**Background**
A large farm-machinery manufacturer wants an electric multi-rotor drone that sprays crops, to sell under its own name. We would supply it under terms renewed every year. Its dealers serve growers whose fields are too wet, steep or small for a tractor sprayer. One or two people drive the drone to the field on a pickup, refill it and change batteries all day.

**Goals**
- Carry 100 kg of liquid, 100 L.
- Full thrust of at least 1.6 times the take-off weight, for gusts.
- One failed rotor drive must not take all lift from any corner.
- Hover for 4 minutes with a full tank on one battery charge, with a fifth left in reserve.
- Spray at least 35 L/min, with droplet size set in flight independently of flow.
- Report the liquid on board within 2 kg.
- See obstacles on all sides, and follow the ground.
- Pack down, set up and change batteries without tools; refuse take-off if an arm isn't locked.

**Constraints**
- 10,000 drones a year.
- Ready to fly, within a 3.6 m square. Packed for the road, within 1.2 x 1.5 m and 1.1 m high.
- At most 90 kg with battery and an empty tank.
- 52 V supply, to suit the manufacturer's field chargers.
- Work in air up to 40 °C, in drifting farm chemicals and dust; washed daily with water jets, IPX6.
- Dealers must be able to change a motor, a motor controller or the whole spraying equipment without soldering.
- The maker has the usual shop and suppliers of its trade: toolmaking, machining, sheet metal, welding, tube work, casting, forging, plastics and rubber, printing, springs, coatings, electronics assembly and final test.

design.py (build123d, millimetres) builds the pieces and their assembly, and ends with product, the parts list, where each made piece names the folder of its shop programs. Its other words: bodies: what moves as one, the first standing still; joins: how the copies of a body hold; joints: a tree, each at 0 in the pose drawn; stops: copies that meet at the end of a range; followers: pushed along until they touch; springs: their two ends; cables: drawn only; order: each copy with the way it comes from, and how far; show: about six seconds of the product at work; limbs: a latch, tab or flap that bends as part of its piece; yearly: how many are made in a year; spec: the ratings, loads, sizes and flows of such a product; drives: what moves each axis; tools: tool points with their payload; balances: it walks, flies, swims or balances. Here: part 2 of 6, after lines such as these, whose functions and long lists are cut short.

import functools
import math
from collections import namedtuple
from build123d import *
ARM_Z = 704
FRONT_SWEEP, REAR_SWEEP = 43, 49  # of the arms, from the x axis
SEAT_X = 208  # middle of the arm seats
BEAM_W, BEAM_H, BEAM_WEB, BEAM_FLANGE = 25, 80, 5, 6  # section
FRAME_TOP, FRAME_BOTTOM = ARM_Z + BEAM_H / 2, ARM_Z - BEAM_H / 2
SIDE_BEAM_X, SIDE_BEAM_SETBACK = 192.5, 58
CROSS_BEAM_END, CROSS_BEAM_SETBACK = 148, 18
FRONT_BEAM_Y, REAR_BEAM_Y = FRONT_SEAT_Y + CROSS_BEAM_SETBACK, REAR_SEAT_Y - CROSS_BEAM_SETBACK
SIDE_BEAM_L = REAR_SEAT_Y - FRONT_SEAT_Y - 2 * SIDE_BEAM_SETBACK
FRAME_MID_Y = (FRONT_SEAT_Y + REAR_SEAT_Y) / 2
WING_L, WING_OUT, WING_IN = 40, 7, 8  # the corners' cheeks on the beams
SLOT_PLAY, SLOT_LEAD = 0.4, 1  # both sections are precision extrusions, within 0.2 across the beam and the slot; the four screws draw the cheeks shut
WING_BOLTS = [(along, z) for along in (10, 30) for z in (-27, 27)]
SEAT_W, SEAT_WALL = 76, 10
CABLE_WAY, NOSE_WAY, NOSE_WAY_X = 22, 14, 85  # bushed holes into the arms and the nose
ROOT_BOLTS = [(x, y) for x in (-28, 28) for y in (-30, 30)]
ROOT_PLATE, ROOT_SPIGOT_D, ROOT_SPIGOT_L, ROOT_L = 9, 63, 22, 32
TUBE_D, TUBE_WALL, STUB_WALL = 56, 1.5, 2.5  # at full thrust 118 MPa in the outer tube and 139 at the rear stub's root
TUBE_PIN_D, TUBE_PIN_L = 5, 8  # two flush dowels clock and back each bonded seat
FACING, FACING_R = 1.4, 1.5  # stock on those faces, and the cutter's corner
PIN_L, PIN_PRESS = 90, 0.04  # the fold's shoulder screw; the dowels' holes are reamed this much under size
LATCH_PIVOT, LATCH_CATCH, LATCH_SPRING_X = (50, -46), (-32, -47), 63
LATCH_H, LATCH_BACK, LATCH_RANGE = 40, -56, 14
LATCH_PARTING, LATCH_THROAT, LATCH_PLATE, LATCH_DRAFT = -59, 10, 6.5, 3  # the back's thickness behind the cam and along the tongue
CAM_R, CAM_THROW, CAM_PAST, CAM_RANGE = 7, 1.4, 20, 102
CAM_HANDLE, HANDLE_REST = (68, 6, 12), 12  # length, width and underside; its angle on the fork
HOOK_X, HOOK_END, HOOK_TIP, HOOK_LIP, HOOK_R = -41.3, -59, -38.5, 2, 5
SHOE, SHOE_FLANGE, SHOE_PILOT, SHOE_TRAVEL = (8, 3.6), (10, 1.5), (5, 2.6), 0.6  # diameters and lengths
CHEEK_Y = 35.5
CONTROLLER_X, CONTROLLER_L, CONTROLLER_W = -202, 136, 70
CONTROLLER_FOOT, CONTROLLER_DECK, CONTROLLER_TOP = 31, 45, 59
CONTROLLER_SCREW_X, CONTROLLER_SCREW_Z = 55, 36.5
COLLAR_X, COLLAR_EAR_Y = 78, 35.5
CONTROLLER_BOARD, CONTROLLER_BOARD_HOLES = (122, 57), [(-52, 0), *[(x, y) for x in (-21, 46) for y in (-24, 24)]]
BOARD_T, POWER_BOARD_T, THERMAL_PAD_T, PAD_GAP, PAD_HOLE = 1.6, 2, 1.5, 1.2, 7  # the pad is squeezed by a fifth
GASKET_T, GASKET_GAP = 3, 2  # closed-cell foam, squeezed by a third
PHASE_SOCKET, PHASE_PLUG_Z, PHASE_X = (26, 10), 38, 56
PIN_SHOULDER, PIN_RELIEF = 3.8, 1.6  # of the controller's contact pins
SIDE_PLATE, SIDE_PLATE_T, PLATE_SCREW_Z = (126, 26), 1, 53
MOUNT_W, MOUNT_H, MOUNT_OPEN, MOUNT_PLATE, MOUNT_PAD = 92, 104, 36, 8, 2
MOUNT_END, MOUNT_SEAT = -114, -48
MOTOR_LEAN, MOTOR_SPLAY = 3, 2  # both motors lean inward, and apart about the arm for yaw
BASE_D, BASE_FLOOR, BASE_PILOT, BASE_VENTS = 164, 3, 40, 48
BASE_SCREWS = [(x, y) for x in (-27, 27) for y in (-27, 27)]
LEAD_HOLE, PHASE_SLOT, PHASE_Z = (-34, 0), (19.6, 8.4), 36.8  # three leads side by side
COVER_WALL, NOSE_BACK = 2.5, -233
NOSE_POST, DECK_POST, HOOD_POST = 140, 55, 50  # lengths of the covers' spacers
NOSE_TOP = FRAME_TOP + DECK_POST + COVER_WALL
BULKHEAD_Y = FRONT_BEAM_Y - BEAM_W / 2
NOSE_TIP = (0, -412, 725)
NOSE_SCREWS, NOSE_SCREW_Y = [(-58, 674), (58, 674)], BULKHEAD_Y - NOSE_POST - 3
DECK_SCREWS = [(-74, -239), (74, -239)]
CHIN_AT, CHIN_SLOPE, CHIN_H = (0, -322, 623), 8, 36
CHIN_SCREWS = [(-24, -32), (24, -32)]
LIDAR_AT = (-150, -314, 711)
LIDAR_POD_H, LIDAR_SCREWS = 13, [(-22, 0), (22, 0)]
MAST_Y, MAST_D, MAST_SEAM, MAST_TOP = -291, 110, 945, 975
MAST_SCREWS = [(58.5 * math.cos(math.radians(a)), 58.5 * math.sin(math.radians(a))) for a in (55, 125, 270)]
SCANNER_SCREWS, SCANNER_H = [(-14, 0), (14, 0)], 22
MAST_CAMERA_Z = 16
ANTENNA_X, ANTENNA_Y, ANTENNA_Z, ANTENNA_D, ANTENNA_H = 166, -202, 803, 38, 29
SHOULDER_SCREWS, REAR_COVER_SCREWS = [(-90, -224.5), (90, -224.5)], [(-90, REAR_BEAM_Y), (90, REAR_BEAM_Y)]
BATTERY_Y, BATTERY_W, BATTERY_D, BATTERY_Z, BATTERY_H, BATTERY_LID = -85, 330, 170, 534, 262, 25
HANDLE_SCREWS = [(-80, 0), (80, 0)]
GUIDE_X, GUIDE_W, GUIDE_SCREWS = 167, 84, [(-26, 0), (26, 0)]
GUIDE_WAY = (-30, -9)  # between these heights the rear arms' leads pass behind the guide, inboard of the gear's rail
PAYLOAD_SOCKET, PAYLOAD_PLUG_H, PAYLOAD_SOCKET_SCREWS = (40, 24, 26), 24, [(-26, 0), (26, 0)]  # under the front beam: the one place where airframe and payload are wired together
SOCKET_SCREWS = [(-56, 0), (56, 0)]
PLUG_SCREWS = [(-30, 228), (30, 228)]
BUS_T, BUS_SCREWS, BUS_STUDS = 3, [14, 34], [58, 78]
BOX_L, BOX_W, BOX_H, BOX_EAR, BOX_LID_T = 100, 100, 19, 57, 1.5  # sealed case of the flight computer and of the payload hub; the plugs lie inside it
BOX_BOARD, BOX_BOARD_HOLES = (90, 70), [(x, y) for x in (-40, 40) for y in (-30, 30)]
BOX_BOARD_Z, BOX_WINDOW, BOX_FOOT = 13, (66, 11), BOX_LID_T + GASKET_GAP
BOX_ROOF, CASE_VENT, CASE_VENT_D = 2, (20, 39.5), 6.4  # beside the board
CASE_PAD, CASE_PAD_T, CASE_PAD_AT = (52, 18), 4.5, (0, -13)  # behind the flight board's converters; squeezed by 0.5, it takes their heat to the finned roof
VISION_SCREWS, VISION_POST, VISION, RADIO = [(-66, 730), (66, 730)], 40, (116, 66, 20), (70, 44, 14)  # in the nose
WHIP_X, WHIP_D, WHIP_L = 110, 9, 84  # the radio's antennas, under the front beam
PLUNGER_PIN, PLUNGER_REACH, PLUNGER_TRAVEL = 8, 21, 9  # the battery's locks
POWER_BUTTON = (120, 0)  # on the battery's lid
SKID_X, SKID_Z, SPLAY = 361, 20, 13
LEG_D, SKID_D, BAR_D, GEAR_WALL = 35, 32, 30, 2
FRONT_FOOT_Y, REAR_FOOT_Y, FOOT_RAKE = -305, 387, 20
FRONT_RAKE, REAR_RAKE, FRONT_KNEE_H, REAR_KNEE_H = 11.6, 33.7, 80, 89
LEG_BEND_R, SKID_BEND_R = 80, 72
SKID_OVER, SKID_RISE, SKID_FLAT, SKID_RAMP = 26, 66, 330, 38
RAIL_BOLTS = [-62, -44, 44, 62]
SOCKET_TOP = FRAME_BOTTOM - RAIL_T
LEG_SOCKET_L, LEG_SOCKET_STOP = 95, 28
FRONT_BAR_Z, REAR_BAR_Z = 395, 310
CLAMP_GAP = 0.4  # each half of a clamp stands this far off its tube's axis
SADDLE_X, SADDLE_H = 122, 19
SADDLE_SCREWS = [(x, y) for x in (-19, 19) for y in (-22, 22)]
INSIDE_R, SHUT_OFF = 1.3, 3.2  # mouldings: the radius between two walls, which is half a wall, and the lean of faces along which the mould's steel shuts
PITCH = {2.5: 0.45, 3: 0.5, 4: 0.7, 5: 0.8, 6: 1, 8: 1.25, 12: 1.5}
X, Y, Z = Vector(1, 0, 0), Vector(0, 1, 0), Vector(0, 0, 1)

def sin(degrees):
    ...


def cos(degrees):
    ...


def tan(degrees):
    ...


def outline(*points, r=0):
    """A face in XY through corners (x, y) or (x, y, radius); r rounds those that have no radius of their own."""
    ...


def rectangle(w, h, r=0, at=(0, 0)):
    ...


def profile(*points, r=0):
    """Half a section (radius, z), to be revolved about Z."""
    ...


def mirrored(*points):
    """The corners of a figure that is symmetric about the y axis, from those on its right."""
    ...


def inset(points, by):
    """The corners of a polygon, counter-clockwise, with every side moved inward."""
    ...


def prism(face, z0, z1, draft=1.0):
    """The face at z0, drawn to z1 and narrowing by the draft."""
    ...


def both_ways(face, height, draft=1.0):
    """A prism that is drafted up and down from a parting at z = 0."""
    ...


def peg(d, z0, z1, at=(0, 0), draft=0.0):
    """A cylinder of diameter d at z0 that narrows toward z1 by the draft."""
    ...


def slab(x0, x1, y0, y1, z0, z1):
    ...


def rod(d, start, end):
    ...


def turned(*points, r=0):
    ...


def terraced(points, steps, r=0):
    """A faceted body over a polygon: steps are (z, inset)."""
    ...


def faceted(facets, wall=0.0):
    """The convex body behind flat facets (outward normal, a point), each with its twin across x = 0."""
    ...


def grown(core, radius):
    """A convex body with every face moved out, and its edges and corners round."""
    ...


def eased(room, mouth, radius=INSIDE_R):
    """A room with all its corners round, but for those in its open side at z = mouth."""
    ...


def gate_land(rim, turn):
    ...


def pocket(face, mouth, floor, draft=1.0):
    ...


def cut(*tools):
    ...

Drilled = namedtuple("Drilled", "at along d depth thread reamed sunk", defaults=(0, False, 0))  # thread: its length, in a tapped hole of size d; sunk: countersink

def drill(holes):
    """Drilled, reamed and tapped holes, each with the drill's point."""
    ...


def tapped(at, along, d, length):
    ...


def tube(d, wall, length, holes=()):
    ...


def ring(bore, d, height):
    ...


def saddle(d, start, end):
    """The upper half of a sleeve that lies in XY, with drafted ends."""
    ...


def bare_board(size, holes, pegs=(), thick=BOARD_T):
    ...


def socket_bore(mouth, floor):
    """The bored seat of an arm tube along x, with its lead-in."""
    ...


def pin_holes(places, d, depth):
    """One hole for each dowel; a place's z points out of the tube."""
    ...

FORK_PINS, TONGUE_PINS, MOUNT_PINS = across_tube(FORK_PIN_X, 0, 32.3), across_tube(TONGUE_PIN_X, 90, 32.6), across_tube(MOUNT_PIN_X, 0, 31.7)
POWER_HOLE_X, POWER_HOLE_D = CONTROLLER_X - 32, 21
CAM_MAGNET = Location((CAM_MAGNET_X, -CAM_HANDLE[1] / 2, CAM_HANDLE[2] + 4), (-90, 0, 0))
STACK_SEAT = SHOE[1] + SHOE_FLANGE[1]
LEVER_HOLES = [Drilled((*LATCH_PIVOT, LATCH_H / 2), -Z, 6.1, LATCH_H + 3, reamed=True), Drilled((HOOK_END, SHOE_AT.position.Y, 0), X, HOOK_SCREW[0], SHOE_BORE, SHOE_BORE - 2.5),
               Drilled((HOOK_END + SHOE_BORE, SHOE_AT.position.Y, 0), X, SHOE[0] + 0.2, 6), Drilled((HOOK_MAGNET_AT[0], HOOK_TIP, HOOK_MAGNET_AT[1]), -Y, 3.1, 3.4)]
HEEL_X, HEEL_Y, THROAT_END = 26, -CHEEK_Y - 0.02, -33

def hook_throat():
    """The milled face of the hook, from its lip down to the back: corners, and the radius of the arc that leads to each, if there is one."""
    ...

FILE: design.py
def make_latch_lever(machined=True):
    """Forged along y. The open cam pushes its hook aside, and the spring under its tail drops the hook behind the cam. Once the cam is shut, the hook's lip can't pass it.
    Lift pries the fold open: the hook takes 1.6 kN in hover and 2.4 at full thrust, which gives 110 MPa in the throat's fillet against a yield of 240."""
    half, notch, under, (x, y) = LATCH_H / 2, LATCH_CATCH[0] + CAM_HANDLE[1] / 2 + 0.1, CAM_HANDLE[2] - 2, LATCH_PIVOT
    plan = outline((HOOK_END, -half), (73, -half), (73, half), (notch, half), (notch, under, 2), (HOOK_END, under), r=3)  # notched for the cam's handle
    raised = lambda face, start, end, draft=LATCH_DRAFT: Plane.XZ * prism(face, -start, -end, draft)
    within = lambda *corners: prism(outline(*corners), -half, half, 0)
    thick, thin = LATCH_BACK - LATCH_THROAT, LATCH_BACK - LATCH_PLATE
    with BuildPart() as lever:
        add(raised(plan, LATCH_PARTING, thick) & within((-62, LATCH_BACK), (-62, thin + 1), (-50, thick, 8), (-22, thick, 30), (8, thin, 30), (75, thin), (75, LATCH_BACK)))
        add(raised(plan, LATCH_PARTING, LATCH_BACK))
        add(raised(outline((HOOK_END, -half), (HOOK_X + 4, -half), (HOOK_X + 4, under), (HOOK_END, under), r=3), LATCH_PARTING, HOOK_TIP)
            & within((-62, LATCH_PARTING), (-30, LATCH_PARTING), (-30, HOOK_TIP), (-55.5, HOOK_TIP, 3), (-62, HOOK_TIP - 5)))  # hook
        web = mirrored((9, LATCH_PARTING), (9, LATCH_BACK), (4.8, LATCH_BACK, 3), (4.2, y + 2))
        add(Plane.ZY * prism(outline(*web), 26, -x, 0) & within((-29, LATCH_PARTING), (x, LATCH_PARTING), (x, y + 2), (2, y + 2, 20)))
        add(raised(rectangle(17.6, LATCH_H, 3, (x, 0)), LATCH_PARTING, y + 8) & within((x - 9, LATCH_PARTING), (x + 9, LATCH_PARTING), (x + 8, y + 8, 7), (x - 8, y + 8, 7)))  # pivot
        add(Plane.XZ * peg(5.4, -LATCH_BACK + 1, -LATCH_BACK - 4, (LATCH_SPRING_X, 0), 5))  # spigot in the spring
        add([raised(rectangle(9, 8, 2, (HEEL_X, 0)), y, HEEL_Y + FACING), raised(rectangle(5.4, 12, 2, (70.2, 0)), LATCH_PARTING, y + 5.3)])  # heel and toe: the stops
        cut(raised(rectangle(54, 26, 4, (40, 0)), thin, thin + 1, 30))  # panel
        if machined:
            corners = hook_throat()
            with BuildSketch():
                with BuildLine():
                    for a, b in zip(corners, corners[1:]):
                        RadiusArc(a[:2], b[:2], -b[2]) if b[2] else Line(a[:2], b[:2])
                    Polyline(corners[-1][:2], (THROAT_END, corners[0][1]), corners[0][:2])
                make_face()
                with Locations((HEEL_X, HEEL_Y + 2)):
                    Rectangle(12, 4)
            extrude(amount=half, both=True, mode=Mode.SUBTRACT)
            drill(LEVER_HOLES)
    return lever.part


def shoe_section():
    r, flange, pilot, end = SHOE[0] / 2, SHOE_FLANGE[0] / 2, SHOE_PILOT[0] / 2, STACK_SEAT + SHOE_PILOT[1]
    return [(0, 0), (r - 0.3, 0), (r, 0.3), (r, SHOE[1]), (flange, SHOE[1]), (flange, STACK_SEAT), (pilot, STACK_SEAT), (pilot, end), (0, end)]


def make_hook_shoe():
    """Hardened; the shut cam presses it 0.57 into a stack of disc springs, which the hook's screw sets to 660 N. Wear of 0.07 takes an eighth of that; in flight the stack lies flat."""
    with BuildPart() as shoe:
        revolve(profile(*shoe_section()), Axis.Z)
    return shoe.part


CAM_H = LATCH_H + 0.6
CAM_BORE, CAM_STOCK, CAM_AXIS = 8.05, 0.45, (CAM_THROW * cos(HANDLE_REST - CAM_PAST), CAM_THROW * sin(HANDLE_REST - CAM_PAST))
CAM_HOLES = [Drilled((0, 0, CAM_H / 2), -Z, CAM_BORE, CAM_H + 3, reamed=True), Drilled(CAM_MAGNET.position, Y, 3.1, 3.2)]


def make_latch_cam(machined=True):
    """Turns on the catch pin; x runs along its handle. It draws the hook 1.1, passes dead centre by 20 degrees and lies against the fork; 30 N on the handle shut it.
    Hardened to 50 HRC and ground: it slides on the shoe at 650 MPa, and rests on it with 1250 at full thrust."""
    length, width, under = CAM_HANDLE
    with BuildPart() as cam:
        add(peg(2 * (CAM_R + CAM_STOCK), -CAM_H / 2, CAM_H / 2, CAM_AXIS))
        add(prism(rectangle(length, width, 1, at=(length / 2, 0)), under, CAM_H / 2, 0))
        cut(peg(7.4, -CAM_H / 2, CAM_H / 2))
        if machined:
            cut(Pos(*CAM_AXIS, -CAM_H / 2) * ring(2 * CAM_R, 2 * CAM_R + 2, CAM_H / 2 + under - 0.5))
            drill(CAM_HOLES)
    return cam.part


LATCH_SPRING = dict(wire=1.2, outer=8, active_coils=8, free_length=27, fitted_length=-LATCH_BACK - CHEEK_Y + 2)


def spring(sizes):
    return tube(sizes["outer"], sizes["wire"], sizes["fitted_length"])


def make_latch_spring():
    return spring(LATCH_SPRING)


def motor_face(level, hand=1):
    """The mount's upper (1) or lower (-1) face, with z along that motor's shaft."""
    return Rot(0, -MOTOR_LEAN, 0) * Pos(0, 0, level * MOUNT_H / 2) * Rot(90 - 90 * level - level * hand * MOTOR_SPLAY, 0, 0)


LEANING = Rot(0, -MOTOR_LEAN, 0)
MOUNT_COVER_SCREWS = [(0, z * (MOUNT_H / 2 - 3)) for z in (1, -1)]


def lead_way(level):
    """The phase leads' slots, in the mount's wall and in its face."""
    return (Plane.YZ * prism(rectangle(*PHASE_SLOT, 2, (0, level * PHASE_Z)), -MOUNT_W / 2 - 6, -36),
            motor_face(level) * prism(rectangle(14, PHASE_SLOT[0] + 1.8, 2.5, LEAD_HOLE), 1, -10, 5))


def mount_pads(hand=1):
    """The middles of the chamfers; the pad on each has a thread for accessories, shut by a screw."""
    return [LEANING * Plane((side * (MOUNT_W / 2 - 7), hand * (MOUNT_W / 2 - 7), 0), x_dir=Z, z_dir=(side, hand, 0)).location for side in (1, -1)]


def mount_holes(hand):
    return [*[tapped((face * Pos(*at)).position, -Plane(face).z_dir, 5, MOUNT_PLATE + 3) for face in (motor_face(1, hand), motor_face(-1, hand)) for at in BASE_SCREWS],
            *[tapped((pad * Pos(0, 0, MOUNT_PAD)).position, -Plane(pad).z_dir, 4, 7.5) for pad in mount_pads(hand)], *pin_holes(MOUNT_PINS, TUBE_PIN_D - PIN_PRESS, TUBE_PIN_L)]


@functools.cache
def mount_casting():
    half = MOUNT_W / 2
    plan = mirrored((half, -MOUNT_OPEN), (half, half - 14), (half - 14, half))
    room = mirrored((half - 3, -MOUNT_OPEN - 1), (half - 4.2, half - 15.5), (half - 15.5, half - 3.5))
    beyond = lambda depth: [motor_face(level) * slab(-99, 99, -99, 99, -depth, 60) for level in (1, -1)]
    with BuildPart() as mount:
        add(LEANING * prism(outline(*plan, r=0), -70, 70, 0))
        add([pad * prism(rectangle(66, 14, 4), -1, MOUNT_PAD, 46) for pad in mount_pads()])
        add(LEANING * Plane.YZ.location * prism(outline(*mirrored((0, -38), (28, -26), (28, 26), (0, 38))), half - 1, half + 2, 30))  # shield
        cut(LEANING * Plane.YZ.location * prism(outline(*mirrored((0, -32), (22, -22.5), (22, 22.5), (0, 32))), half + 2, half + 1, 30))
        cut(*beyond(0))
        add(Plane.YZ * peg(64.6, -half + 4, MOUNT_END, draft=0.7))
        cut((LEANING * prism(outline(*room), -70, 70, 0)).cut(*beyond(MOUNT_PLATE)))
        cut(Plane.YZ * peg(55.2, MOUNT_END, MOUNT_SEAT - 0.5, draft=0.6), Plane.YZ * peg(48, MOUNT_SEAT - 1, -35, draft=1))
        for level in (1, -1):
            face = motor_face(level)
            cut(face * peg(BASE_PILOT + 0.6, 1, -2.5, draft=4), face * peg(34, 0, -12, draft=5), *lead_way(level))
        cut(*[LEANING * Plane.XZ.location * peg(2.9, MOUNT_OPEN + 1, MOUNT_OPEN - 12, at, 0.6) for at in MOUNT_COVER_SCREWS])
    return mount.part


def make_motor_mount(hand=1, machined=True):
    """Carries two motors back to back; it is open on its wider side."""
    with BuildPart() as mount:
        add(mount_casting() if hand > 0 else mount_casting().mirror(Plane.XZ))
        if machined:
            cut(socket_bore(MOUNT_END, MOUNT_SEAT))
            drill(mount_holes(hand))
    return mount.part


def make_left_mount():
    return make_motor_mount(1)


def make_right_mount():
    return make_motor_mount(-1)


def make_mount_cover():
    w, h = MOUNT_W / 2, MOUNT_H / 2 + 1
    with BuildPart() as cover:
        add(prism(rectangle(2 * w, 2 * h, 2), 0, 12) & Plane.XZ * prism(outline(*mirrored((w + 2, 0), (w - 10, 12))), -60, 60, 0))
        add([Plane((side * (w - 5.5), 0, 7.5), x_dir=Y, z_dir=(side, 0, 1)) * prism(rectangle(66, 11, 4), -0.5, 1.2, 46) for side in (1, -1)])  # pads, as on the mount
        cut(eased(prism(rectangle(2 * w - 5, 2 * h - 4.4), -3, 9.8) & Plane.XZ * prism(outline(*mirrored((w + 1.8, -3), (w - 11, 9.8))), -60, 60, 0), -3))
        for x, y in MOUNT_COVER_SCREWS:  # screw pockets, open to the edge
            way = math.copysign(1, y)
            add(prism(rectangle(13, 9.4, at=(x, y - way * 1.8)), 11, 0))
            cut(prism(rectangle(8.6, 16, 4, at=(x, y + way * 3.9)), 12, 3), peg(3.8, 0, 4, (x, y)))
    return cover.part


TRAY_FLOOR = TUBE_D / 2 + 0.6


def tray_skirt():
    """The tray's outline, drawn down to the collars."""
    return Solid.make_loft([Pos(0, 0, z) * rectangle(CONTROLLER_L + 2 * more, CONTROLLER_W + 2 * more, 5 + more).outer_wire() for z, more in ((CLAMP_GAP, (TRAY_FLOOR - CLAMP_GAP) * tan(SHUT_OFF)), (TRAY_FLOOR, 0))], ruled=True)


def make_controller_tray():
    """Two trays clamp the arm between them."""
    end, floor = CONTROLLER_L / 2, TRAY_FLOOR
    with BuildPart() as tray:
        add(prism(rectangle(CONTROLLER_L, CONTROLLER_W, 5), CONTROLLER_FOOT, floor, 0))
        add(prism(rectangle(CONTROLLER_L - 5, CONTROLLER_W - 5, 3), CONTROLLER_FOOT, CONTROLLER_DECK - GASKET_GAP))
        cut(pocket(rectangle(CONTROLLER_L - 9, CONTROLLER_W - 9, 1.8), CONTROLLER_DECK - GASKET_GAP, CONTROLLER_FOOT))
        for way in (1, -1):
            add(saddle(TUBE_D + 5.6, (way * (end - 1), 0), (way * (COLLAR_X + 9), 0)))
            add(prism(rectangle(10, CONTROLLER_W - 6, at=(way * (end + 2.4), 0)), floor, CLAMP_GAP) & tray_skirt())
            add(prism(rectangle(15, 12, 3, at=(way * COLLAR_X, COLLAR_EAR_Y - 1)), CLAMP_GAP, 4.4))
            add([prism(rectangle(15, 12, 3, at=(way * COLLAR_X, 1 - COLLAR_EAR_Y)), CLAMP_GAP, 3), peg(8, 2, 13, (way * COLLAR_X, -COLLAR_EAR_Y), 1)])
            cut(peg(3.8, 0, 5, (way * COLLAR_X, COLLAR_EAR_Y)), peg(2.8, 0, 14, (way * COLLAR_X, -COLLAR_EAR_Y)))
            for side in (1, -1):
                add(prism(rectangle(5.4, 9, at=(way * CONTROLLER_SCREW_X, side * 27)), CONTROLLER_FOOT - 1, CONTROLLER_SCREW_Z + 3))
                cut(Plane.XZ * peg(2.3, side * 34, side * 24, (way * CONTROLLER_SCREW_X, CONTROLLER_SCREW_Z)))
        cut(rod(TUBE_D, (-99, 0, 0), (99, 0, 0)), peg(POWER_HOLE_D + 1, 20, 35, (POWER_HOLE_X - CONTROLLER_X, 0), 1))
        cut(prism(rectangle(8, PHASE_SOCKET[0] + 0.3, at=(end - 3.5, 0)), CONTROLLER_DECK, PHASE_PLUG_Z - PHASE_SOCKET[1] / 2, 1))  # phase socket
    return tray.part


CONTROLLER_WINDOWS, WINDOW = [(21 * (k - 1.5), 52.2) for k in range(4)], (15, 8, 1)
PLATE_SCREWS = [(way * CONTROLLER_SCREW_X, z) for z in (CONTROLLER_SCREW_Z, PLATE_SCREW_Z) for way in (1, -1)]


def controller_windows():
    """The air windows and screw holes that one side's slide forms."""
    windows = [prism(rectangle(*WINDOW, at), CONTROLLER_W / 2 + 1, CONTROLLER_W / 2 - 4.5, 2) for at in CONTROLLER_WINDOWS]
    screws = [peg(d, CONTROLLER_W / 2 + 1, CONTROLLER_W / 2 - deep, at) for at, (d, deep) in zip(PLATE_SCREWS, [(3.2, 3)] * 2 + [(2.5, 7.5)] * 2)]
    return [Plane.XZ * tool for tool in windows + screws]


def phase_notch():
    """Room for the phase socket in the case's end wall."""
    return prism(rectangle(60, PHASE_SOCKET[0] + 1.7, at=(CONTROLLER_L / 2 + 25, 0)), CONTROLLER_FOOT - 1, PHASE_PLUG_Z + PHASE_SOCKET[1] / 2 + 0.1, SHUT_OFF)


def make_controller_case():
    """Die-cast heat sink of one speed controller; the board lies under its deck."""
    with BuildPart() as case:
        add(prism(rectangle(CONTROLLER_L, CONTROLLER_W, 5), CONTROLLER_FOOT, CONTROLLER_TOP))
        cut(prism(rectangle(CONTROLLER_L - 4.8, CONTROLLER_W - 4.8, 3), CONTROLLER_FOOT, CONTROLLER_DECK))
        cut(prism(rectangle(CONTROLLER_L - 5, CONTROLLER_W - 5, 3), CONTROLLER_TOP, CONTROLLER_DECK + 2, 2))
        with GridLocations(7.5, 0, 11, 1):
            add(prism(rectangle(2, 54), CONTROLLER_DECK + 1, CONTROLLER_TOP - 1, 1.5))
        with GridLocations(2 * CONTROLLER_SCREW_X, 0, 2, 1):
            add(prism(rectangle(2, 54), CONTROLLER_DECK + 1, CONTROLLER_TOP - 1, 1.5))
        with GridLocations(2 * CONTROLLER_SCREW_X, CONTROLLER_W - 10, 2, 2):  # bosses of the side plates' screws
            add(prism(rectangle(6, 8), CONTROLLER_DECK + 1, PLATE_SCREW_Z + 3.5, 1.5))
        for x, size in ((POWER_HOLE_X - CONTROLLER_X, (21, 21)), (PHASE_X, (9, 27))):  # the deck steps up over the ends of the contact pins
            add(prism(rectangle(size[0] + 4, size[1] + 4, 4, (x, 0)), CONTROLLER_DECK + 1, CONTROLLER_DECK + 2 + PIN_RELIEF, 3))
            cut(prism(rectangle(*size, 2, (x, 0)), CONTROLLER_DECK, CONTROLLER_DECK + PIN_RELIEF, 3))
        for at in CONTROLLER_BOARD_HOLES:
            add([peg(7, CONTROLLER_DECK + 1, CONTROLLER_TOP - 3, at, 2), peg(6.5, CONTROLLER_DECK + 1, CONTROLLER_DECK - PAD_GAP, at)])
            cut(peg(2.3, CONTROLLER_DECK - 2, CONTROLLER_TOP - 5.5, at))
        cut(*[Rot(0, 0, turn) * tool for turn in (0, 180) for tool in controller_windows()])
        cut(phase_notch())
    return case.part


def side_plate_outline():
    x, low, high = SIDE_PLATE[0] / 2, CONTROLLER_FOOT, CONTROLLER_FOOT + SIDE_PLATE[1] + 1.8
    return mirrored((x - 19, low + 4, 2), (x - 15, low, 2), (x, low, 4), (x, high, 3))


def make_side_plate():
    """Trims and guards the controller's flank; y is the height above the arm's axis."""
    with BuildPart() as plate:
        extrude(outline(*side_plate_outline()), SIDE_PLATE_T)
        cut(*[prism(rectangle(*WINDOW, at), 0, SIDE_PLATE_T, 0) for at in CONTROLLER_WINDOWS], *[peg(3.4, 0, SIDE_PLATE_T, at) for at in PLATE_SCREWS])
    return plate.part


def make_controller_board():
    return bare_board(CONTROLLER_BOARD, CONTROLLER_BOARD_HOLES, thick=POWER_BOARD_T)


THERMAL_PAD = (CONTROLLER_BOARD[0], CONTROLLER_BOARD[1] + 1)


def make_thermal_pad():
    with BuildPart() as pad:
        extrude(rectangle(*THERMAL_PAD), THERMAL_PAD_T)
        cut(*[peg(PAD_HOLE, 0, THERMAL_PAD_T, at) for at in CONTROLLER_BOARD_HOLES])
    return pad.part


def gasket(outer, inner):
    """outer, inner: length, width and corner radius."""
    with BuildPart() as frame:
        extrude(rectangle(*outer) - rectangle(*inner), GASKET_T)
    return frame.part


CONTROLLER_GASKET = ((CONTROLLER_L - 5.6, CONTROLLER_W - 5.6, 3), (CONTROLLER_BOARD[0] + 2, CONTROLLER_BOARD[1] + 1.4, 1))


def make_controller_gasket():
    return gasket(*CONTROLLER_GASKET)


REST_SCREW_Y = 40


def make_blade_rest():
    """A slit band round the rear stub with a finger that the folded blades lie against; z runs along the stub."""
    with BuildPart() as rest:
        add([peg(TUBE_D + 7, 0, way * 15, draft=1) for way in (1, -1)])
        add([both_ways(rectangle(10, 18, at=(0, REST_SCREW_Y - 2)), 26), Plane.YZ * peg(7.6, 4, 12, (REST_SCREW_Y, 0), 1)])
        add(both_ways(outline((1, 45), (5, 45), (4.6, 111), (1.4, 111)), 10, 2))
        cut(*[peg(TUBE_D + 0.3, way * 15, 0, draft=0.57) for way in (1, -1)])
        cut(*[prism(rectangle(2, 26, at=(0, 36)), way * 15, 0) for way in (1, -1)])
        cut(rod(3.8, (-6, REST_SCREW_Y, 0), (0, REST_SCREW_Y, 0)), rod(2.8, (0, REST_SCREW_Y, 0), (13, REST_SCREW_Y, 0)))
    return rest.part


# ======== Centre frame: four extruded beams between four extruded corners
def beam_section():
    """The webs are thick enough to hold threads, and give way at the top to the covers' spacers."""
    x, y = BEAM_W / 2 - BEAM_WEB, BEAM_H / 2 - BEAM_FLANGE
    return rectangle(BEAM_W, BEAM_H, 1.5), outline(*mirrored((x, -y, 2), (x, 10), (x + 2, 14), (x + 2, y, 2)))


def beam(length, holes):
    """Along z from its middle; y is up, and +x the side that faces out of the frame."""
    outer, hollow = beam_section()
    with BuildPart() as part:
        extrude(outer - hollow, length / 2, both=True)
        drill(holes)
    return part.part


def beam_holes(length, outside=(), inside=(), top=(), bottom=()):
    """Bolt holes at both ends, and tapped holes (size, along, across) in each wall."""
    half = BEAM_W / 2
    return ([Drilled((half, z, way * (length / 2 - along)), -X, 6.6, BEAM_W + 2) for way in (1, -1) for along, z in WING_BOLTS]
            + [Drilled((side * half, y, z), -X * side, d, BEAM_WEB + max(4, 4 * PITCH[d]), BEAM_WEB + max(2, 2.2 * PITCH[d])) for side, holes in ((1, outside), (-1, inside)) for d, z, y in holes]
            + [Drilled((x, side * BEAM_H / 2, z), -Y * side, d, BEAM_FLANGE + 4, BEAM_FLANGE + 2) for side, holes in ((1, top), (-1, bottom)) for d, z, x in holes])

SIDE_BEAM_HOLES = beam_holes(SIDE_BEAM_L, outside=[(12, 0, 0)], inside=[(5, x, y) for x, y in GUIDE_SCREWS]) + [Drilled((-BEAM_W / 2, 0, 0), X, PLUNGER_PIN + 0.2, BEAM_WEB + 2)]
SIDE_BEAM_HOLES += [Drilled((0, BEAM_H / 2, along), -Y, 6.6, BEAM_H + 2) for along in RAIL_BOLTS]
FRONT_BEAM_HOLES = beam_holes(2 * CROSS_BEAM_END, outside=[(4, x, z - ARM_Z) for x, z in NOSE_SCREWS + VISION_SCREWS] + [(4, x, 0) for x in (-BOX_EAR, BOX_EAR)],
                              inside=[(5, x, y) for x, y in SOCKET_SCREWS], top=[(4, x, FRONT_BEAM_Y - y) for x, y in DECK_SCREWS + SHOULDER_SCREWS],
                              bottom=[(5, x, 0) for x in (-WHIP_X, WHIP_X)] + [(4, x, 0) for x, _ in PAYLOAD_SOCKET_SCREWS])
FRONT_BEAM_HOLES += [Drilled((BEAM_W / 2, 0, z), -X, NOSE_WAY, BEAM_W + 2) for z in (-NOSE_WAY_X, NOSE_WAY_X)]
REAR_BEAM_HOLES = beam_holes(2 * CROSS_BEAM_END, top=[(4, x, 0) for x, _ in REAR_COVER_SCREWS])


def make_side_beam():
    return beam(SIDE_BEAM_L, SIDE_BEAM_HOLES)


def make_front_beam():
    return beam(2 * CROSS_BEAM_END, FRONT_BEAM_HOLES)


def make_rear_beam():
    return beam(2 * CROSS_BEAM_END, REAR_BEAM_HOLES)


def corner_section(sweep):
    """Outline and hollow, about the middle of the arm's seat; x is outward across the aircraft and y outward along it."""
    side, cross, half = SIDE_BEAM_X - SEAT_X, -CROSS_BEAM_SETBACK, (BEAM_W + SLOT_PLAY) / 2
    side_end, cross_end = -SIDE_BEAM_SETBACK, CROSS_BEAM_END - SEAT_X
    seat = lambda across, deep=0: (-across * sin(sweep) - deep * cos(sweep), across * cos(sweep) - deep * sin(sweep))
    cross_tip, side_tip = cross_end - WING_L, side_end - WING_L
    outer = [seat(SEAT_W / 2), (cross_end + 2, cross + half + WING_OUT), (cross_tip, cross + half + WING_OUT), (cross_tip, cross + half + SLOT_LEAD), (cross_tip + SLOT_LEAD, cross + half), (cross_end, cross + half),
             (cross_end, cross - half), (cross_tip + SLOT_LEAD, cross - half), (cross_tip, cross - half - SLOT_LEAD), (cross_tip, cross - half - WING_IN), (cross_end, cross - half - WING_IN),
             (side - half - WING_IN, side_end), (side - half - WING_IN, side_tip), (side - half - SLOT_LEAD, side_tip), (side - half, side_tip + SLOT_LEAD), (side - half, side_end),
             (side + half, side_end), (side + half, side_tip + SLOT_LEAD), (side + half + SLOT_LEAD, side_tip), (side + half + WING_OUT, side_tip), (side + half + WING_OUT, side_end + 2), seat(-SEAT_W / 2)]
    hollow = [seat(SEAT_W / 2 - 4, SEAT_WALL), seat(SEAT_W / 2 - 3.5, 36), (cross_end + 5, cross + half - 4), (cross_end + 5, cross - half - 5), (side - half - 5, side_end + 5),
              (side + half - 4, side_end + 5), seat(3.5 - SEAT_W / 2, 36), seat(4 - SEAT_W / 2, SEAT_WALL)]
    return outer, hollow


def arm_seat(sweep):
    return Plane((0, 0, 0), x_dir=(-sin(sweep), cos(sweep), 0), z_dir=(cos(sweep), sin(sweep), 0))


def corner_holes(sweep):
    side, cross, half, seat = SIDE_BEAM_X - SEAT_X, -CROSS_BEAM_SETBACK, (BEAM_W + SLOT_PLAY) / 2, arm_seat(sweep)
    holes = [Drilled(seat.from_local_coords((*at, 0)), -seat.z_dir, 6, SEAT_WALL + 4, SEAT_WALL + 2) for at in ROOT_BOLTS]
    for along, z in WING_BOLTS:
        for middle, out in ((Vector(side, -SIDE_BEAM_SETBACK - along, z), X), (Vector(CROSS_BEAM_END - SEAT_X - along, cross, z), Y)):
            holes += [Drilled(middle + out * (half + WING_OUT), -out, 6.6, WING_OUT + 2), Drilled(middle - out * half, -out, 6, WING_IN + 3, WING_IN + 2)]
    return holes + [Drilled(seat.from_local_coords((0, 0, -80)), seat.z_dir, CABLE_WAY, 22)]


def frame_corner(sweep):
    outer, hollow = corner_section(sweep)
    with BuildPart() as corner:
        extrude(outline(*outer, r=0) - outline(*hollow), BEAM_H / 2, both=True)
        cut(arm_seat(sweep) * peg(ROOT_SPIGOT_D + 0.2, 0, -SEAT_WALL - 1))
        drill(corner_holes(sweep))
    return corner.part


def make_front_corner():
    return frame_corner(FRONT_SWEEP)


def make_rear_corner():
    return frame_corner(REAR_SWEEP)


def hood(plan, side_view, wall=0.0):
    """A cover that stands on the frame: its plan, drafted, cut by its view from the front."""
    return prism(outline(*inset(plan, wall), r=5 - wall), 0, 70, 1.5) & Plane.XZ * prism(outline(*inset(side_view, wall), r=8 - wall), -300, 300, 0)


HOOD_VIEW = mirrored((230, -20), (230, 4), (118, HOOD_POST + COVER_WALL))


def make_shoulder_cover():
    """Behind the nose: it hides the bus plates, leaves the battery socket free and carries both antennas."""
    front, back = NOSE_BACK + 0.5, BATTERY_Y - BATTERY_D / 2 - 3
    plan = mirrored((0, front), (200, front), (200, back), (52, back), (52, -212), (0, -212))
    plan = [p for p in plan if p[0]]
    with BuildPart() as cover:
        add(hood(plan, HOOD_VIEW))
        for side in (1, -1):
            add(Pos(side * ANTENNA_X, ANTENNA_Y) * turned((0, 3), (28, 3), (27, ANTENNA_Z - FRAME_TOP, 3), (0, ANTENNA_Z - FRAME_TOP)))
            fillet(cover.edges(Select.NEW), INSIDE_R)
        cut(eased(hood(plan, HOOD_VIEW, COVER_WALL), 0))
        for side in (1, -1):
            at = (side * ANTENNA_X, ANTENNA_Y)
            cut(eased(peg(51, 0, ANTENNA_Z - FRAME_TOP - COVER_WALL, at, 1), 0), peg(4.5, 0, 70, at), peg(6, 0, 70, (at[0] - side * 11, at[1])))
        cut(*[peg(4.5, HOOD_POST - 1, 70, at) for at in SHOULDER_SCREWS])
    return cover.part


def make_rear_cover():
    plan = mirrored((200, 8), (200, 82), (166, 120))
    with BuildPart() as cover:
        add(hood(plan, HOOD_VIEW))
        cut(eased(hood(plan, HOOD_VIEW, COVER_WALL), 0), *[peg(4.5, HOOD_POST - 1, 70, at) for at in REAR_COVER_SCREWS])
        with GridLocations(36, 0, 5, 1):
            add(prism(rectangle(16, 56, 5, at=(0, 50)), HOOD_POST + 2, HOOD_POST + 4.2, 20))
    return cover.part


BUS_PLATE = (4, 88, 28)  # from x, to x, width


def make_bus_plate():
    start, end, width = BUS_PLATE
    with BuildPart() as plate:
        extrude(rectangle(end - start, width, 4, at=((start + end) / 2, 0)), BUS_T)
        cut(*[peg(5.5, 0, BUS_T, (x, 0)) for x in BUS_SCREWS], *[peg(6.6, 0, BUS_T, (x, 0)) for x in BUS_STUDS])
    return plate.part


def seal_notches():
    """Room for the two lead seals in the case's walls."""
    return [prism(rectangle(BOX_WINDOW[0], 60, at=(0, side * (BOX_W / 2 + 25))), 0, BOX_WINDOW[1], 3) for side in (1, -1)]


def make_electronics_case():
    """Finned die casting; the board hangs on posts under its roof. The feet under its ears set the gasket's squeeze."""
    with BuildPart() as case:
        add(prism(rectangle(BOX_L, BOX_W, 5), 0, BOX_H, 1.5))
        add(prism(rectangle(2 * BOX_EAR + 14, 14, 6), 0, 4, 2))
        add([peg(10, 0, -GASKET_GAP, (x, 0), 3) for x in (-BOX_EAR, BOX_EAR)])
        with GridLocations(8, 0, 11, 1):
            add(prism(rectangle(2.2, BOX_W - 10), BOX_H - 1, BOX_H + 6, 2))
        cut(prism(rectangle(BOX_L - 4, BOX_W - 4, 3), 0, BOX_H - BOX_ROOF, 2))
        cut(prism(rectangle(13, 20, at=(CASE_VENT[0], CASE_VENT[1] + 2.5)), BOX_H + 7, BOX_H, 2), peg(CASE_VENT_D, BOX_H - BOX_ROOF, BOX_H, CASE_VENT))
        for at in BOX_BOARD_HOLES:
            add([peg(7, BOX_H - 1, BOX_BOARD_Z, at, 2), peg(7, BOX_H - 1, BOX_H + 4, at, 2)])
            cut(peg(2.3, BOX_BOARD_Z, BOX_H + 2.4, at))
        cut(*[peg(4.5, -GASKET_GAP, 5, (x, 0)) for x in (-BOX_EAR, BOX_EAR)])
        cut(*seal_notches())
    return case.part


CASE_GASKET = ((BOX_L + 2, BOX_W + 2, 6), (BOX_L - 8, BOX_W - 10, 2))


def make_case_gasket():
    return gasket(*CASE_GASKET)


def case_lid_outline():
    return mirrored((BOX_L / 2, -BOX_W / 2, 5), (BOX_L / 2, -7, 2), (BOX_EAR + 7, -7, 5), (BOX_EAR + 7, 7, 5), (BOX_L / 2, 7, 2), (BOX_L / 2, BOX_W / 2, 5))


def make_case_lid():
    with BuildPart() as lid:
        extrude(outline(*case_lid_outline()), BOX_LID_T)
        cut(*[peg(4.5, 0, BOX_LID_T, (x, 0)) for x in (-BOX_EAR, BOX_EAR)])
    return lid.part


def make_case_pad():
    with BuildPart() as pad:
        extrude(rectangle(*CASE_PAD), CASE_PAD_T)
    return pad.part


SUPPLY_PLUG_PEG = (0, BOX_BOARD[1] / 2 - 5.8)


def make_flight_board():
    return bare_board(BOX_BOARD, BOX_BOARD_HOLES, [SUPPLY_PLUG_PEG])


BOOM_PLUG_PEGS = [(24, side * (BOX_BOARD[1] / 2 - 5.8)) for side in (-1, 1)]  # Micro-Fit 3.0 headers


def make_payload_board():
    return bare_board(BOX_BOARD, BOX_BOARD_HOLES, BOOM_PLUG_PEGS)


# ======== Battery: 14 cells in series, 52 V, 41 Ah
BATTERY_DRAFT, BATTERY_RIM = 0.6, 1.8
BATTERY_CHANNELS = [(5, 44, (-156, -50)), (8, 130, (0, 0)), (5, 44, (156, -50))]  # cooling air enters between and beside the stacks, and what gets in drains there
BATTERY_OUTLETS, BATTERY_OUTLET = [(side * x, 172) for side in (1, -1) for x in (46, 54, 62, 82, 90, 98, 122, 130, 138)], (4, 16, 1.5)  # it leaves by the front wall, below the stacks' tops


BATTERY_HOLES = [Drilled((side * BATTERY_W / 2, FRAME_MID_Y - BATTERY_Y, ARM_Z - BATTERY_Z - BATTERY_H), -X * side, PLUNGER_PIN + 1, 6) for side in (1, -1)]  # the locks' pins enter here


def make_battery_tub(machined=True):
    """Its rim is at z = 0."""
    with BuildPart() as tub:
        add(prism(rectangle(BATTERY_W, BATTERY_D, 12), 0, -BATTERY_H, BATTERY_DRAFT))
        add(prism(rectangle(BATTERY_W + 2 * BATTERY_RIM, BATTERY_D - 30), 0, -3, 0))  # ledge for the guides' catches
        with Locations((0, FRAME_MID_Y - BATTERY_Y)), GridLocations(BATTERY_W - 1, GUIDE_W + 6, 2, 2):  # ribs that straddle the guides
            add(prism(rectangle(11, 5), 0, -170, BATTERY_DRAFT))
        with Locations(*[(x, side * (BATTERY_D / 2 - 2)) for x in (-110, -70, 70, 110) for side in (1, -1)]):
            add(prism(rectangle(5, 8), 0, -190, BATTERY_DRAFT))
        cut(eased(prism(rectangle(BATTERY_W - 5, BATTERY_D - 5, 9.5), 0, COVER_WALL - BATTERY_H, BATTERY_DRAFT), 0, 2))
        cut(*battery_ports(), *[prism(rectangle(w, length, 2, at), 3 - BATTERY_H, -BATTERY_H, 0) for w, length, at in BATTERY_CHANNELS])
        if machined:
            drill(BATTERY_HOLES)
    return tub.part


def battery_ports():
    """Screw holes, the lead-through of the plug and the air outlets, in the front wall."""
    out, inside = BATTERY_D / 2 + 4, BATTERY_D / 2 - 4.5
    return ([Plane.XZ * peg(d, out, inside, (x, z - BATTERY_H)) for d, (x, z) in ((5.5, PLUG_SCREWS[0]), (5.5, PLUG_SCREWS[1]), (46, (0, PLUG_SCREWS[0][1])))]
            + [Plane.XZ * prism(rectangle(*BATTERY_OUTLET, (x, z - BATTERY_H)), out, inside, 1) for x, z in BATTERY_OUTLETS])


POWER_BUTTON_D = 19


def make_battery_lid():
    """A closed roof over the terminals."""
    plan = mirrored((BATTERY_W / 2, -BATTERY_D / 2), (BATTERY_W / 2, BATTERY_D / 2))
    with BuildPart() as lid:
        add(prism(outline(*plan, r=12), 0, BATTERY_LID, 12))
        for side in (1, -1):  # cooling ribs
            with Locations((0, side * 66)), GridLocations(12, 0, 23, 1):
                add(prism(rectangle(3, 20), BATTERY_LID - 1, BATTERY_LID + 5, 3))
        fillet(lid.edges().filter_by(Axis.Y).filter_by_position(Axis.Z, BATTERY_LID - 0.1, BATTERY_LID + 0.1).filter_by(lambda edge: edge.length < 21), INSIDE_R)
        cut(pocket(outline(*inset(plan, COVER_WALL), r=9.5), 0, BATTERY_LID - COVER_WALL, 12))
        add(prism(rectangle(135, 95, 17), BATTERY_LID - 1, 1, 12))  # hollow under the handle
        fillet(lid.edges(Select.NEW), INSIDE_R)
        cut(pocket(rectangle(130.4, 90.4, 14.7), BATTERY_LID, 3.5, 12))
        for at in HANDLE_SCREWS:
            add(peg(9.4, BATTERY_LID - 1, 7, at, 1))
            cut(peg(3.3, BATTERY_LID, 9, at))
        cut(peg(POWER_BUTTON_D + 0.2, BATTERY_LID, 0, POWER_BUTTON))
        add(gate_land(BATTERY_D / 2, 90))
    return lid.part


def make_battery_handle():
    with BuildPart() as handle:
        add(prism(rectangle(184, 28, 10), 0, 10, 8))
        cut(pocket(rectangle(135, 22.6, 2.6), 0, 7.4, 8))
        for x, y in HANDLE_SCREWS:
            cut(prism(rectangle(19.6, 21, 4, at=(x - math.copysign(1, x), y)), 10, 3, 5), peg(4.6, 0, 4, (x, y)))
    return handle.part


GUIDE_T, CATCH_BARB = SIDE_BEAM_X - BEAM_W / 2 - GUIDE_X, 1.8


def make_battery_guide():
    """On the side beam's inner face, with z toward the battery: a shelf below, and above a springy catch that tells that the battery is home; the lock's pin passes through its middle."""
    shelf, ledge = BATTERY_Z - ARM_Z, BATTERY_Z + BATTERY_H - ARM_Z + 0.1
    plan = mirrored((GUIDE_W / 2, shelf - 9), (GUIDE_W / 2, BEAM_H / 2))
    with BuildPart() as guide:
        add(prism(outline(*plan, r=4), GUIDE_T, 3.6))
        ribs = [(shelf - 7.2, 2), (-140, 2), (-95, 2), (-50, 2), (-32, 2.4), (32, 2.4), (BEAM_H / 2 - 1.8, 2)]  # height and thickness; a pocket lies between each two
        for (low, below), (high, above) in zip(ribs, ribs[1:]):
            y0, y1 = low + below / 2, high - above / 2
            cut(pocket(rectangle(GUIDE_W - 5.6, y1 - y0, 1.7, (0, (y0 + y1) / 2)), 3.6, GUIDE_T - 2.6))
        with GridLocations(0, 64, 1, 2):
            add(prism(rectangle(GUIDE_W - 3, 2.4), 3.6, 0))
        cut(*[prism(rectangle(8, GUIDE_WAY[1] - GUIDE_WAY[0], at=(side * GUIDE_W / 2, sum(GUIDE_WAY) / 2)), 3, GUIDE_T - 2.6) for side in (1, -1)])
        for at in GUIDE_SCREWS:
            add(peg(16, GUIDE_T - 1, 0, at, 1))
            fillet(guide.edges(Select.NEW), INSIDE_R)
            cut(peg(10.6, GUIDE_T, 4, at, 1), peg(5.5, 0, 5, at))
        cut(peg(PLUNGER_PIN + 1, 0, GUIDE_T))
        add(prism(rectangle(GUIDE_W, 4, at=(0, shelf - 2)), GUIDE_T - 1, GUIDE_T + 34, 0.6))
        fillet(guide.edges().filter_by(Axis.X).filter_by_position(Axis.Z, GUIDE_T - 0.1, GUIDE_T + 0.1).filter_by_position(Axis.Y, shelf - 0.1, shelf + 0.1), INSIDE_R)
        with GridLocations(26, 0, 4, 1):
            add(prism(rectangle(3, 7, at=(0, shelf - 5.5)), GUIDE_T - 1, GUIDE_T + 28))
        fillet(guide.edges(Select.NEW).filter_by(lambda edge: edge.length > 25), INSIDE_R)
        with GridLocations(GUIDE_W - 14, 0, 2, 1):  # ribs that centre the battery
            add(prism(rectangle(2.4, 8, at=(0, BEAM_H / 2 - 4.2)), GUIDE_T - 1, GUIDE_T + 2.1))
        add(prism(rectangle(30, 70, at=(0, BEAM_H / 2 + 33)), GUIDE_T, GUIDE_T - 2.6, 0))
        add(Plane.YZ * prism(outline((ledge, GUIDE_T - 1), (ledge + 9, GUIDE_T - 1), (ledge + 9, GUIDE_T), (ledge + 2.2, GUIDE_T + CATCH_BARB), (ledge + 1.4, GUIDE_T + CATCH_BARB), (ledge, GUIDE_T)), -12, 12, 0))
    return guide.part


# ======== Nose and mast
NOSE_FACETS = [((0, -76, 44), NOSE_TIP), ((0, -93, -32), NOSE_TIP), ((0, -sin(CHIN_SLOPE), -cos(CHIN_SLOPE)), CHIN_AT), ((1, -1, 0), (-LIDAR_AT[0], *LIDAR_AT[1:])),
               ((1, -0.02, 0), (186, -278, 0)), ((50, -1.6, 100), (86, -368, NOSE_TOP)), ((47, -39, -100), (186, -278, 660))]
CHIN = Plane(CHIN_AT, x_dir=X, z_dir=(0, -sin(CHIN_SLOPE), -cos(CHIN_SLOPE)))
LIDAR = Plane(LIDAR_AT, x_dir=(1, -1, 0), z_dir=(-1, -1, 0))
NOSE_HOLES = [Drilled(plane.from_local_coords((*at, 0)), -plane.z_dir, d, COVER_WALL + 2) for plane, screws, screw_d in ((CHIN, CHIN_SCREWS, 3.8), (LIDAR, LIDAR_SCREWS, 3.4))
              for d, at in [(12, (0, 0)), *[(screw_d, at) for at in screws]]]
NOSE_HOLES += [Drilled((side * (-LIDAR_AT[0] + aft), LIDAR_AT[1] + aft, z), (-side, 1, 0), 6, COVER_WALL + 2) for side, aft, z in ((1, 22, 674), (-1, -31, 678))]  # one in each cheek


@functools.cache
def nose_body():
    return grown(faceted([*NOSE_FACETS, ((0, 0, 1), (0, 0, NOSE_TOP)), ((0, 1, 0), (0, NOSE_BACK + 20, 0))], 4), 4)


def nose_deck_holes():
    """Mast, scanner, cable and spacer holes, which the top slide forms."""
    mast = [(3.8, at) for at in MAST_SCREWS] + [(3.4, at) for at in SCANNER_SCREWS] + [(8, (0, 44)), (8, (0, 0))]
    return [peg(d, NOSE_TOP - 5, NOSE_TOP + 1, (x, y + MAST_Y)) for d, (x, y) in mast] + [peg(4.5, NOSE_TOP - 5, NOSE_TOP + 1, at) for at in DECK_SCREWS]


def nose_cutouts():
    """Room for the front beam and for the frame's corners."""
    return [Plane.XZ * prism(rectangle(600, 400, at=(0, FRAME_TOP - 197)), -NOSE_BACK, -BULKHEAD_Y + 2, SHUT_OFF),
            *[Plane.XZ * prism(rectangle(200, 400, at=(side * 248, FRAME_TOP - 195)), -NOSE_BACK, 283, SHUT_OFF) for side in (1, -1)]]


def make_nose_shell(machined=True):
    """Drawn in place, and pulled forward off its core."""
    roof = ((0, -0.0105, 1), (0, DECK_SCREWS[0][1], NOSE_TOP))
    with BuildPart() as nose:
        add(nose_body())
        cut(grown(faceted([*NOSE_FACETS, roof, ((0, 1, 0), (0, NOSE_BACK + 40, 0))], COVER_WALL + INSIDE_R), INSIDE_R))
        for at in NOSE_SCREWS:
            add(Plane.XZ * peg(14, -NOSE_TIP[1], -NOSE_SCREW_Y - 3, at, 1) & nose_body())
            add(Plane.XZ * peg(15, -NOSE_SCREW_Y, -NOSE_TIP[1], at, 3) & (Pos(0, -1.2, 0) * nose_body()) - nose_body())  # collar
            cut(Plane.XZ * peg(9.4, -NOSE_TIP[1], -NOSE_SCREW_Y, at, 1), Plane.XZ * peg(4.5, -NOSE_SCREW_Y, -NOSE_SCREW_Y - 4, at))
        cut(slab(-300, 300, NOSE_BACK, 0, 0, 900))
        for room in nose_cutouts():
            cut(room)
        cut(*nose_deck_holes())
        if machined:
            drill(NOSE_HOLES)
    return nose.part


CHIN_CAMERA, CHIN_BACK = (0, 43, 15), 52


def make_chin():
    """Pod of the pilot camera and the downward radar; z points down and y forward."""
    plan = mirrored((44, -CHIN_BACK), (50, 18), (27, 57))
    with BuildPart() as chin:
        add(terraced(plan, [(0, 0), (22, 3), (CHIN_H, 11)]))
        add(prism(rectangle(46, 6, 2, (0, 53.8)), 1.5, 23.5, 1.5))  # the camera's panel
        cut(eased(terraced(plan, [(0, 2.4), (21.3, 5.3), (CHIN_H - 2.4, 12.4)]), 0))
        for at in CHIN_SCREWS:
            add(peg(7.6, CHIN_H - 1, 0, at, 0.6))
            cut(peg(2.95, 0, 13, at, 0.6), peg(4.6, CHIN_H, 12, at, 0.6))
        cut(rod(14.1, CHIN_CAMERA, Vector(CHIN_CAMERA) + Y * 20))
        add(gate_land(CHIN_BACK, -90))
    return chin.part


LIDAR_POD_W = 76


def make_lidar_pod():
    with BuildPart() as pod:
        add([prism(rectangle(LIDAR_POD_W, 74, 6), 0, LIDAR_POD_H, 10), gate_land(LIDAR_POD_W / 2, 0)])
        cut(pocket(rectangle(LIDAR_POD_W - 4.6, 69.4, 4), 0, LIDAR_POD_H - 2.3, 10))
        for at in LIDAR_SCREWS:
            add(peg(8, LIDAR_POD_H - 1, 0, at, 1))
        cut(*[peg(3.7, 0, LIDAR_POD_H, at, 0.6) for at in LIDAR_SCREWS], peg(12, 0, LIDAR_POD_H))
    return pod.part


RADOME_H, MAST_CAP_D = MAST_SEAM - NOSE_TOP, MAST_D - 2


def make_radome():
    r = MAST_D / 2
    with BuildPart() as radome:
        revolve(profile((0, 0), (r + 2.5, 0), (r + 2.3, 3), (r + 0.45, 4, INSIDE_R), (r - 1, RADOME_H - 2), (r - 1.8, RADOME_H - 1.2), (r - 1.8, RADOME_H), (r - 3.25, RADOME_H), (r - 3.25, RADOME_H + 3), (0, RADOME_H + 3)), Axis.Z)
        add(prism(outline(*mirrored((26, -65), (36, -30)), r=6), 0, 27, 2))  # foot of the cable duct
        cut(pocket(outline(*mirrored((24.2, -62.8), (33.4, -31)), r=4), 0, 24.8, 2))
        add(prism(rectangle(6.6, 4, at=(0, -61.8)), 25.5, 0, 0.6))
        for at in MAST_SCREWS:
            add(peg(8, 25.5, 0, at, 0.6) if at[1] < 0 else peg(8.4, 0, 13, at, 1))
        cut(turned((0, 0), (r - 1.7, 0), (r - 3.2, RADOME_H - 3, INSIDE_R), (r - 6, RADOME_H + 0.8, INSIDE_R), (0, RADOME_H + 0.8)))
        cut(*[peg(2.95, 0, 23.5 if at[1] < 0 else 11.5, at, 0.6) for at in MAST_SCREWS], peg(8, RADOME_H, RADOME_H + 4, (0, 44)))
    return radome.part


def make_mast_cap():
    """Four cameras look out of it, one to each quarter."""
    r, high = MAST_CAP_D / 2, MAST_TOP - MAST_SEAM
    with BuildPart() as cap:
        revolve(profile((0, 0), (r, 0), (r - 0.4, high - 8), (r - 7, high, 3), (0, high)), Axis.Z)
        with PolarLocations(0, 4):
            add(Plane.YZ * peg(18, r - 3, r + 1.6, (0, MAST_CAMERA_Z), 20))
        cut(turned((0, 0), (r - 2.2, 0), (r - 2.6, high - 8.8, INSIDE_R), (r - 8, high - 2.2, INSIDE_R), (0, high - 2.2)))
        with PolarLocations(0, 4):
            cut(Plane.YZ * peg(10.1, r - 4, r + 2, (0, MAST_CAMERA_Z)))
    return cap.part


def gear_side(side):
    """The plane of one side's legs and skid: x runs aft, y up."""
    return Plane((side * SKID_X, 0, SKID_Z), x_dir=Y, z_dir=(cos(SPLAY), 0, side * sin(SPLAY)))


def leg_points(end):
    """Start, knee and top of the front (-1) or rear (1) leg's axis, in the side's plane."""
    foot, rake, high = (FRONT_FOOT_Y, FRONT_RAKE, FRONT_KNEE_H) if end < 0 else (REAR_FOOT_Y, REAR_RAKE, REAR_KNEE_H)
    top, knee = (SOCKET_TOP - SKID_Z) / cos(SPLAY), Vector(foot + end * high * tan(FOOT_RAKE), high)
    return Vector(foot, 0) + Vector(end * sin(FOOT_RAKE), cos(FOOT_RAKE)) * 24, knee, Vector(knee.X - end * (top - high) * tan(rake), top)


def on_leg(end, side, z):
    """The point of a leg's axis at that height."""
    _, knee, top = (gear_side(side).from_local_coords(p) for p in leg_points(end))
    return knee + (top - knee) * ((z - knee.Z) / (top.Z - knee.Z))


def leg_way(end, side=1):
    return (on_leg(end, side, 600) - on_leg(end, side, 100)).normalized()


def leg_path(end):
    start, knee, top = leg_points(end)
    return [start, knee, top - (top - knee).normalized() * LEG_SOCKET_STOP]


def skid_path():
    middle, ramp = (FRONT_FOOT_Y + REAR_FOOT_Y) / 2, SKID_RISE / tan(SKID_RAMP)
    half = [(SKID_FLAT / 2, SKID_RISE), (SKID_FLAT / 2 + ramp, 0), (REAR_FOOT_Y + SKID_OVER - middle, 0)]
    return [Vector(middle - x, y) for x, y in half[::-1]] + [Vector(middle + x, y) for x, y in half]


def bent_tube(d, points, radius, holes=()):
    with BuildPart() as part:
        with BuildLine() as path:
            FilletPolyline(*points, radius=radius)
        with BuildSketch(Plane(points[0], z_dir=points[1] - points[0])):
            Circle(d / 2)
            Circle(d / 2 - GEAR_WALL, mode=Mode.SUBTRACT)
        sweep(path=path.wire())
        drill(holes)
    return part.part


def make_front_leg():
    return bent_tube(LEG_D, leg_path(-1), LEG_BEND_R)


KNUCKLE_PIN = (6, 70)  # through knuckle and leg, fore and aft; it sets the knuckle's height and turn
KNUCKLE_PIN_AT = gear_side(1).to_local_coords(on_leg(1, 1, REAR_BAR_Z))


def knuckle_pin_way():
    """In the side's plane, square to the leg."""
    _, knee, top = leg_points(1)
    return (top - knee).normalized().cross(Z)


REAR_LEG_HOLES = [Drilled(KNUCKLE_PIN_AT + knuckle_pin_way() * LEG_D / 2, -knuckle_pin_way(), KNUCKLE_PIN[0] + 0.05, LEG_D + 3, reamed=True)]


def make_rear_leg():
    return bent_tube(LEG_D, leg_path(1), LEG_BEND_R, REAR_LEG_HOLES)


def make_skid():
    return bent_tube(SKID_D, skid_path(), SKID_BEND_R)


FRONT_BAR_AT, REAR_BAR_AT = on_leg(-1, 1, FRONT_BAR_Z), on_leg(1, 1, REAR_BAR_Z)
FRONT_BAR_L, REAR_BAR_L = 2 * round(FRONT_BAR_AT.X - 23), 2 * round(REAR_BAR_AT.X - 33)


def make_front_bar():
    return tube(BAR_D, GEAR_WALL, FRONT_BAR_L)


def make_rear_bar():
    return tube(BAR_D, GEAR_WALL, REAR_BAR_L)


def clamshell(sleeves, bores, web, screws, boss, hole):
    """Half of a split fitting, on the plane of its tubes. sleeves, bores: (diameter, from, to); boss: (diameter, height)."""
    with BuildPart() as half:
        add([saddle(*sleeve) for sleeve in sleeves])
        add(prism(web, CLAMP_GAP, 3.6, 2))
        add([peg(boss[0], CLAMP_GAP, boss[1], at, 1) for at in screws])
        cut(*[saddle(*bore) for bore in bores], *[peg(hole, 0, boss[1], at, 0.6) for at in screws])
    return half.part


FOOT_SCREWS, FOOT_BOSS = [(16.5, 31), (-37, 25)], 6


def up_foot(length):
    return -length * sin(FOOT_RAKE), length * cos(FOOT_RAKE)


FOOT_BORES = [(SKID_D, (-SKID_OVER - 0.5, 0), (50, 0)), (LEG_D, up_foot(3), up_foot(60))]


def foot_half(boss, hole):
    with BuildPart() as half:
        add(clamshell([(2 * SKID_Z, (-SKID_OVER - 4, 0), (45, 0)), (LEG_D + 7, up_foot(4), up_foot(54))], FOOT_BORES,
                      outline((-28, 8), (40, 12), (19, 44, 6), (-2, 50), (-34, 40), (-46, 24, 6)), FOOT_SCREWS, boss, hole))
        cut(prism(rectangle(21, 13, 4, (27, 5.5)), SKID_Z + 1, 8, 3))  # window over the skid
    return half.part


def make_foot_cap():
    return foot_half((10, FOOT_BOSS), 4.7)


def make_foot_body():
    return mirror(foot_half((9, 15), 3.5), Plane.XY)


TEE_ANGLE = leg_way(-1).get_angle(-X)


def up_tee(along, across=0):
    return along * cos(TEE_ANGLE) + across * sin(TEE_ANGLE), along * sin(TEE_ANGLE) - across * cos(TEE_ANGLE)


TEE_SCREWS, TEE_BOSS = [up_tee(along, across) for along in (42, -42) for across in (24.5, -24.5)], 6
TEE_BORES = [(LEG_D, up_tee(-60), up_tee(60)), (BAR_D, (1, 0), (80, 0))]
TEE_HOLES = [Drilled((*at, -CLAMP_GAP), -Z, 5, 14, 12) for at in TEE_SCREWS]


def tee_half(boss, hole):
    leg = up_tee
    web = outline((*leg(-50, -30.5), 5), (*leg(-50, 30.5), 5), (56, -17), (56, 17), (*leg(50, 30.5), 5), (*leg(50, -30.5), 5), (*leg(34, -30.5), 5), leg(28, -19), leg(-28, -19), (*leg(-34, -30.5), 5))
    return clamshell([(LEG_D + 6, leg(-52), leg(52)), (BAR_D + 6, (2, 0), (72, 0))], TEE_BORES, web, TEE_SCREWS, boss, hole)


def make_tee_cap():
    return tee_half((11, TEE_BOSS), 5.6)


def make_tee_body(machined=True):
    with BuildPart() as tee:
        add(tee_half((11, 10), 3.8).mirror(Plane.XY))
        if machined:
            drill(TEE_HOLES)
    return tee.part


def make_saddle():
    """Half of a ribbed clamp on a crossbar."""
    with BuildPart() as half:
        add(saddle(BAR_D + 5, (-26, 0), (26, 0)))
        add([saddle(2 * SADDLE_H - 0.4, (x - 2.5, 0), (x + 2.5, 0)) for x in (-23.5, -8, 8, 23.5)])
        add(prism(rectangle(52, 56, 6), CLAMP_GAP, 3.6, 2))
        add([peg(10.4, CLAMP_GAP, SADDLE_H, at, 1) for at in SADDLE_SCREWS])
        cut(saddle(BAR_D, (-30, 0), (30, 0)), *[peg(4.9, SADDLE_H, 0, at, 0.6) for at in SADDLE_SCREWS])
    return half.part


def leg_lean(end):
    return leg_way(end).get_angle(Z)
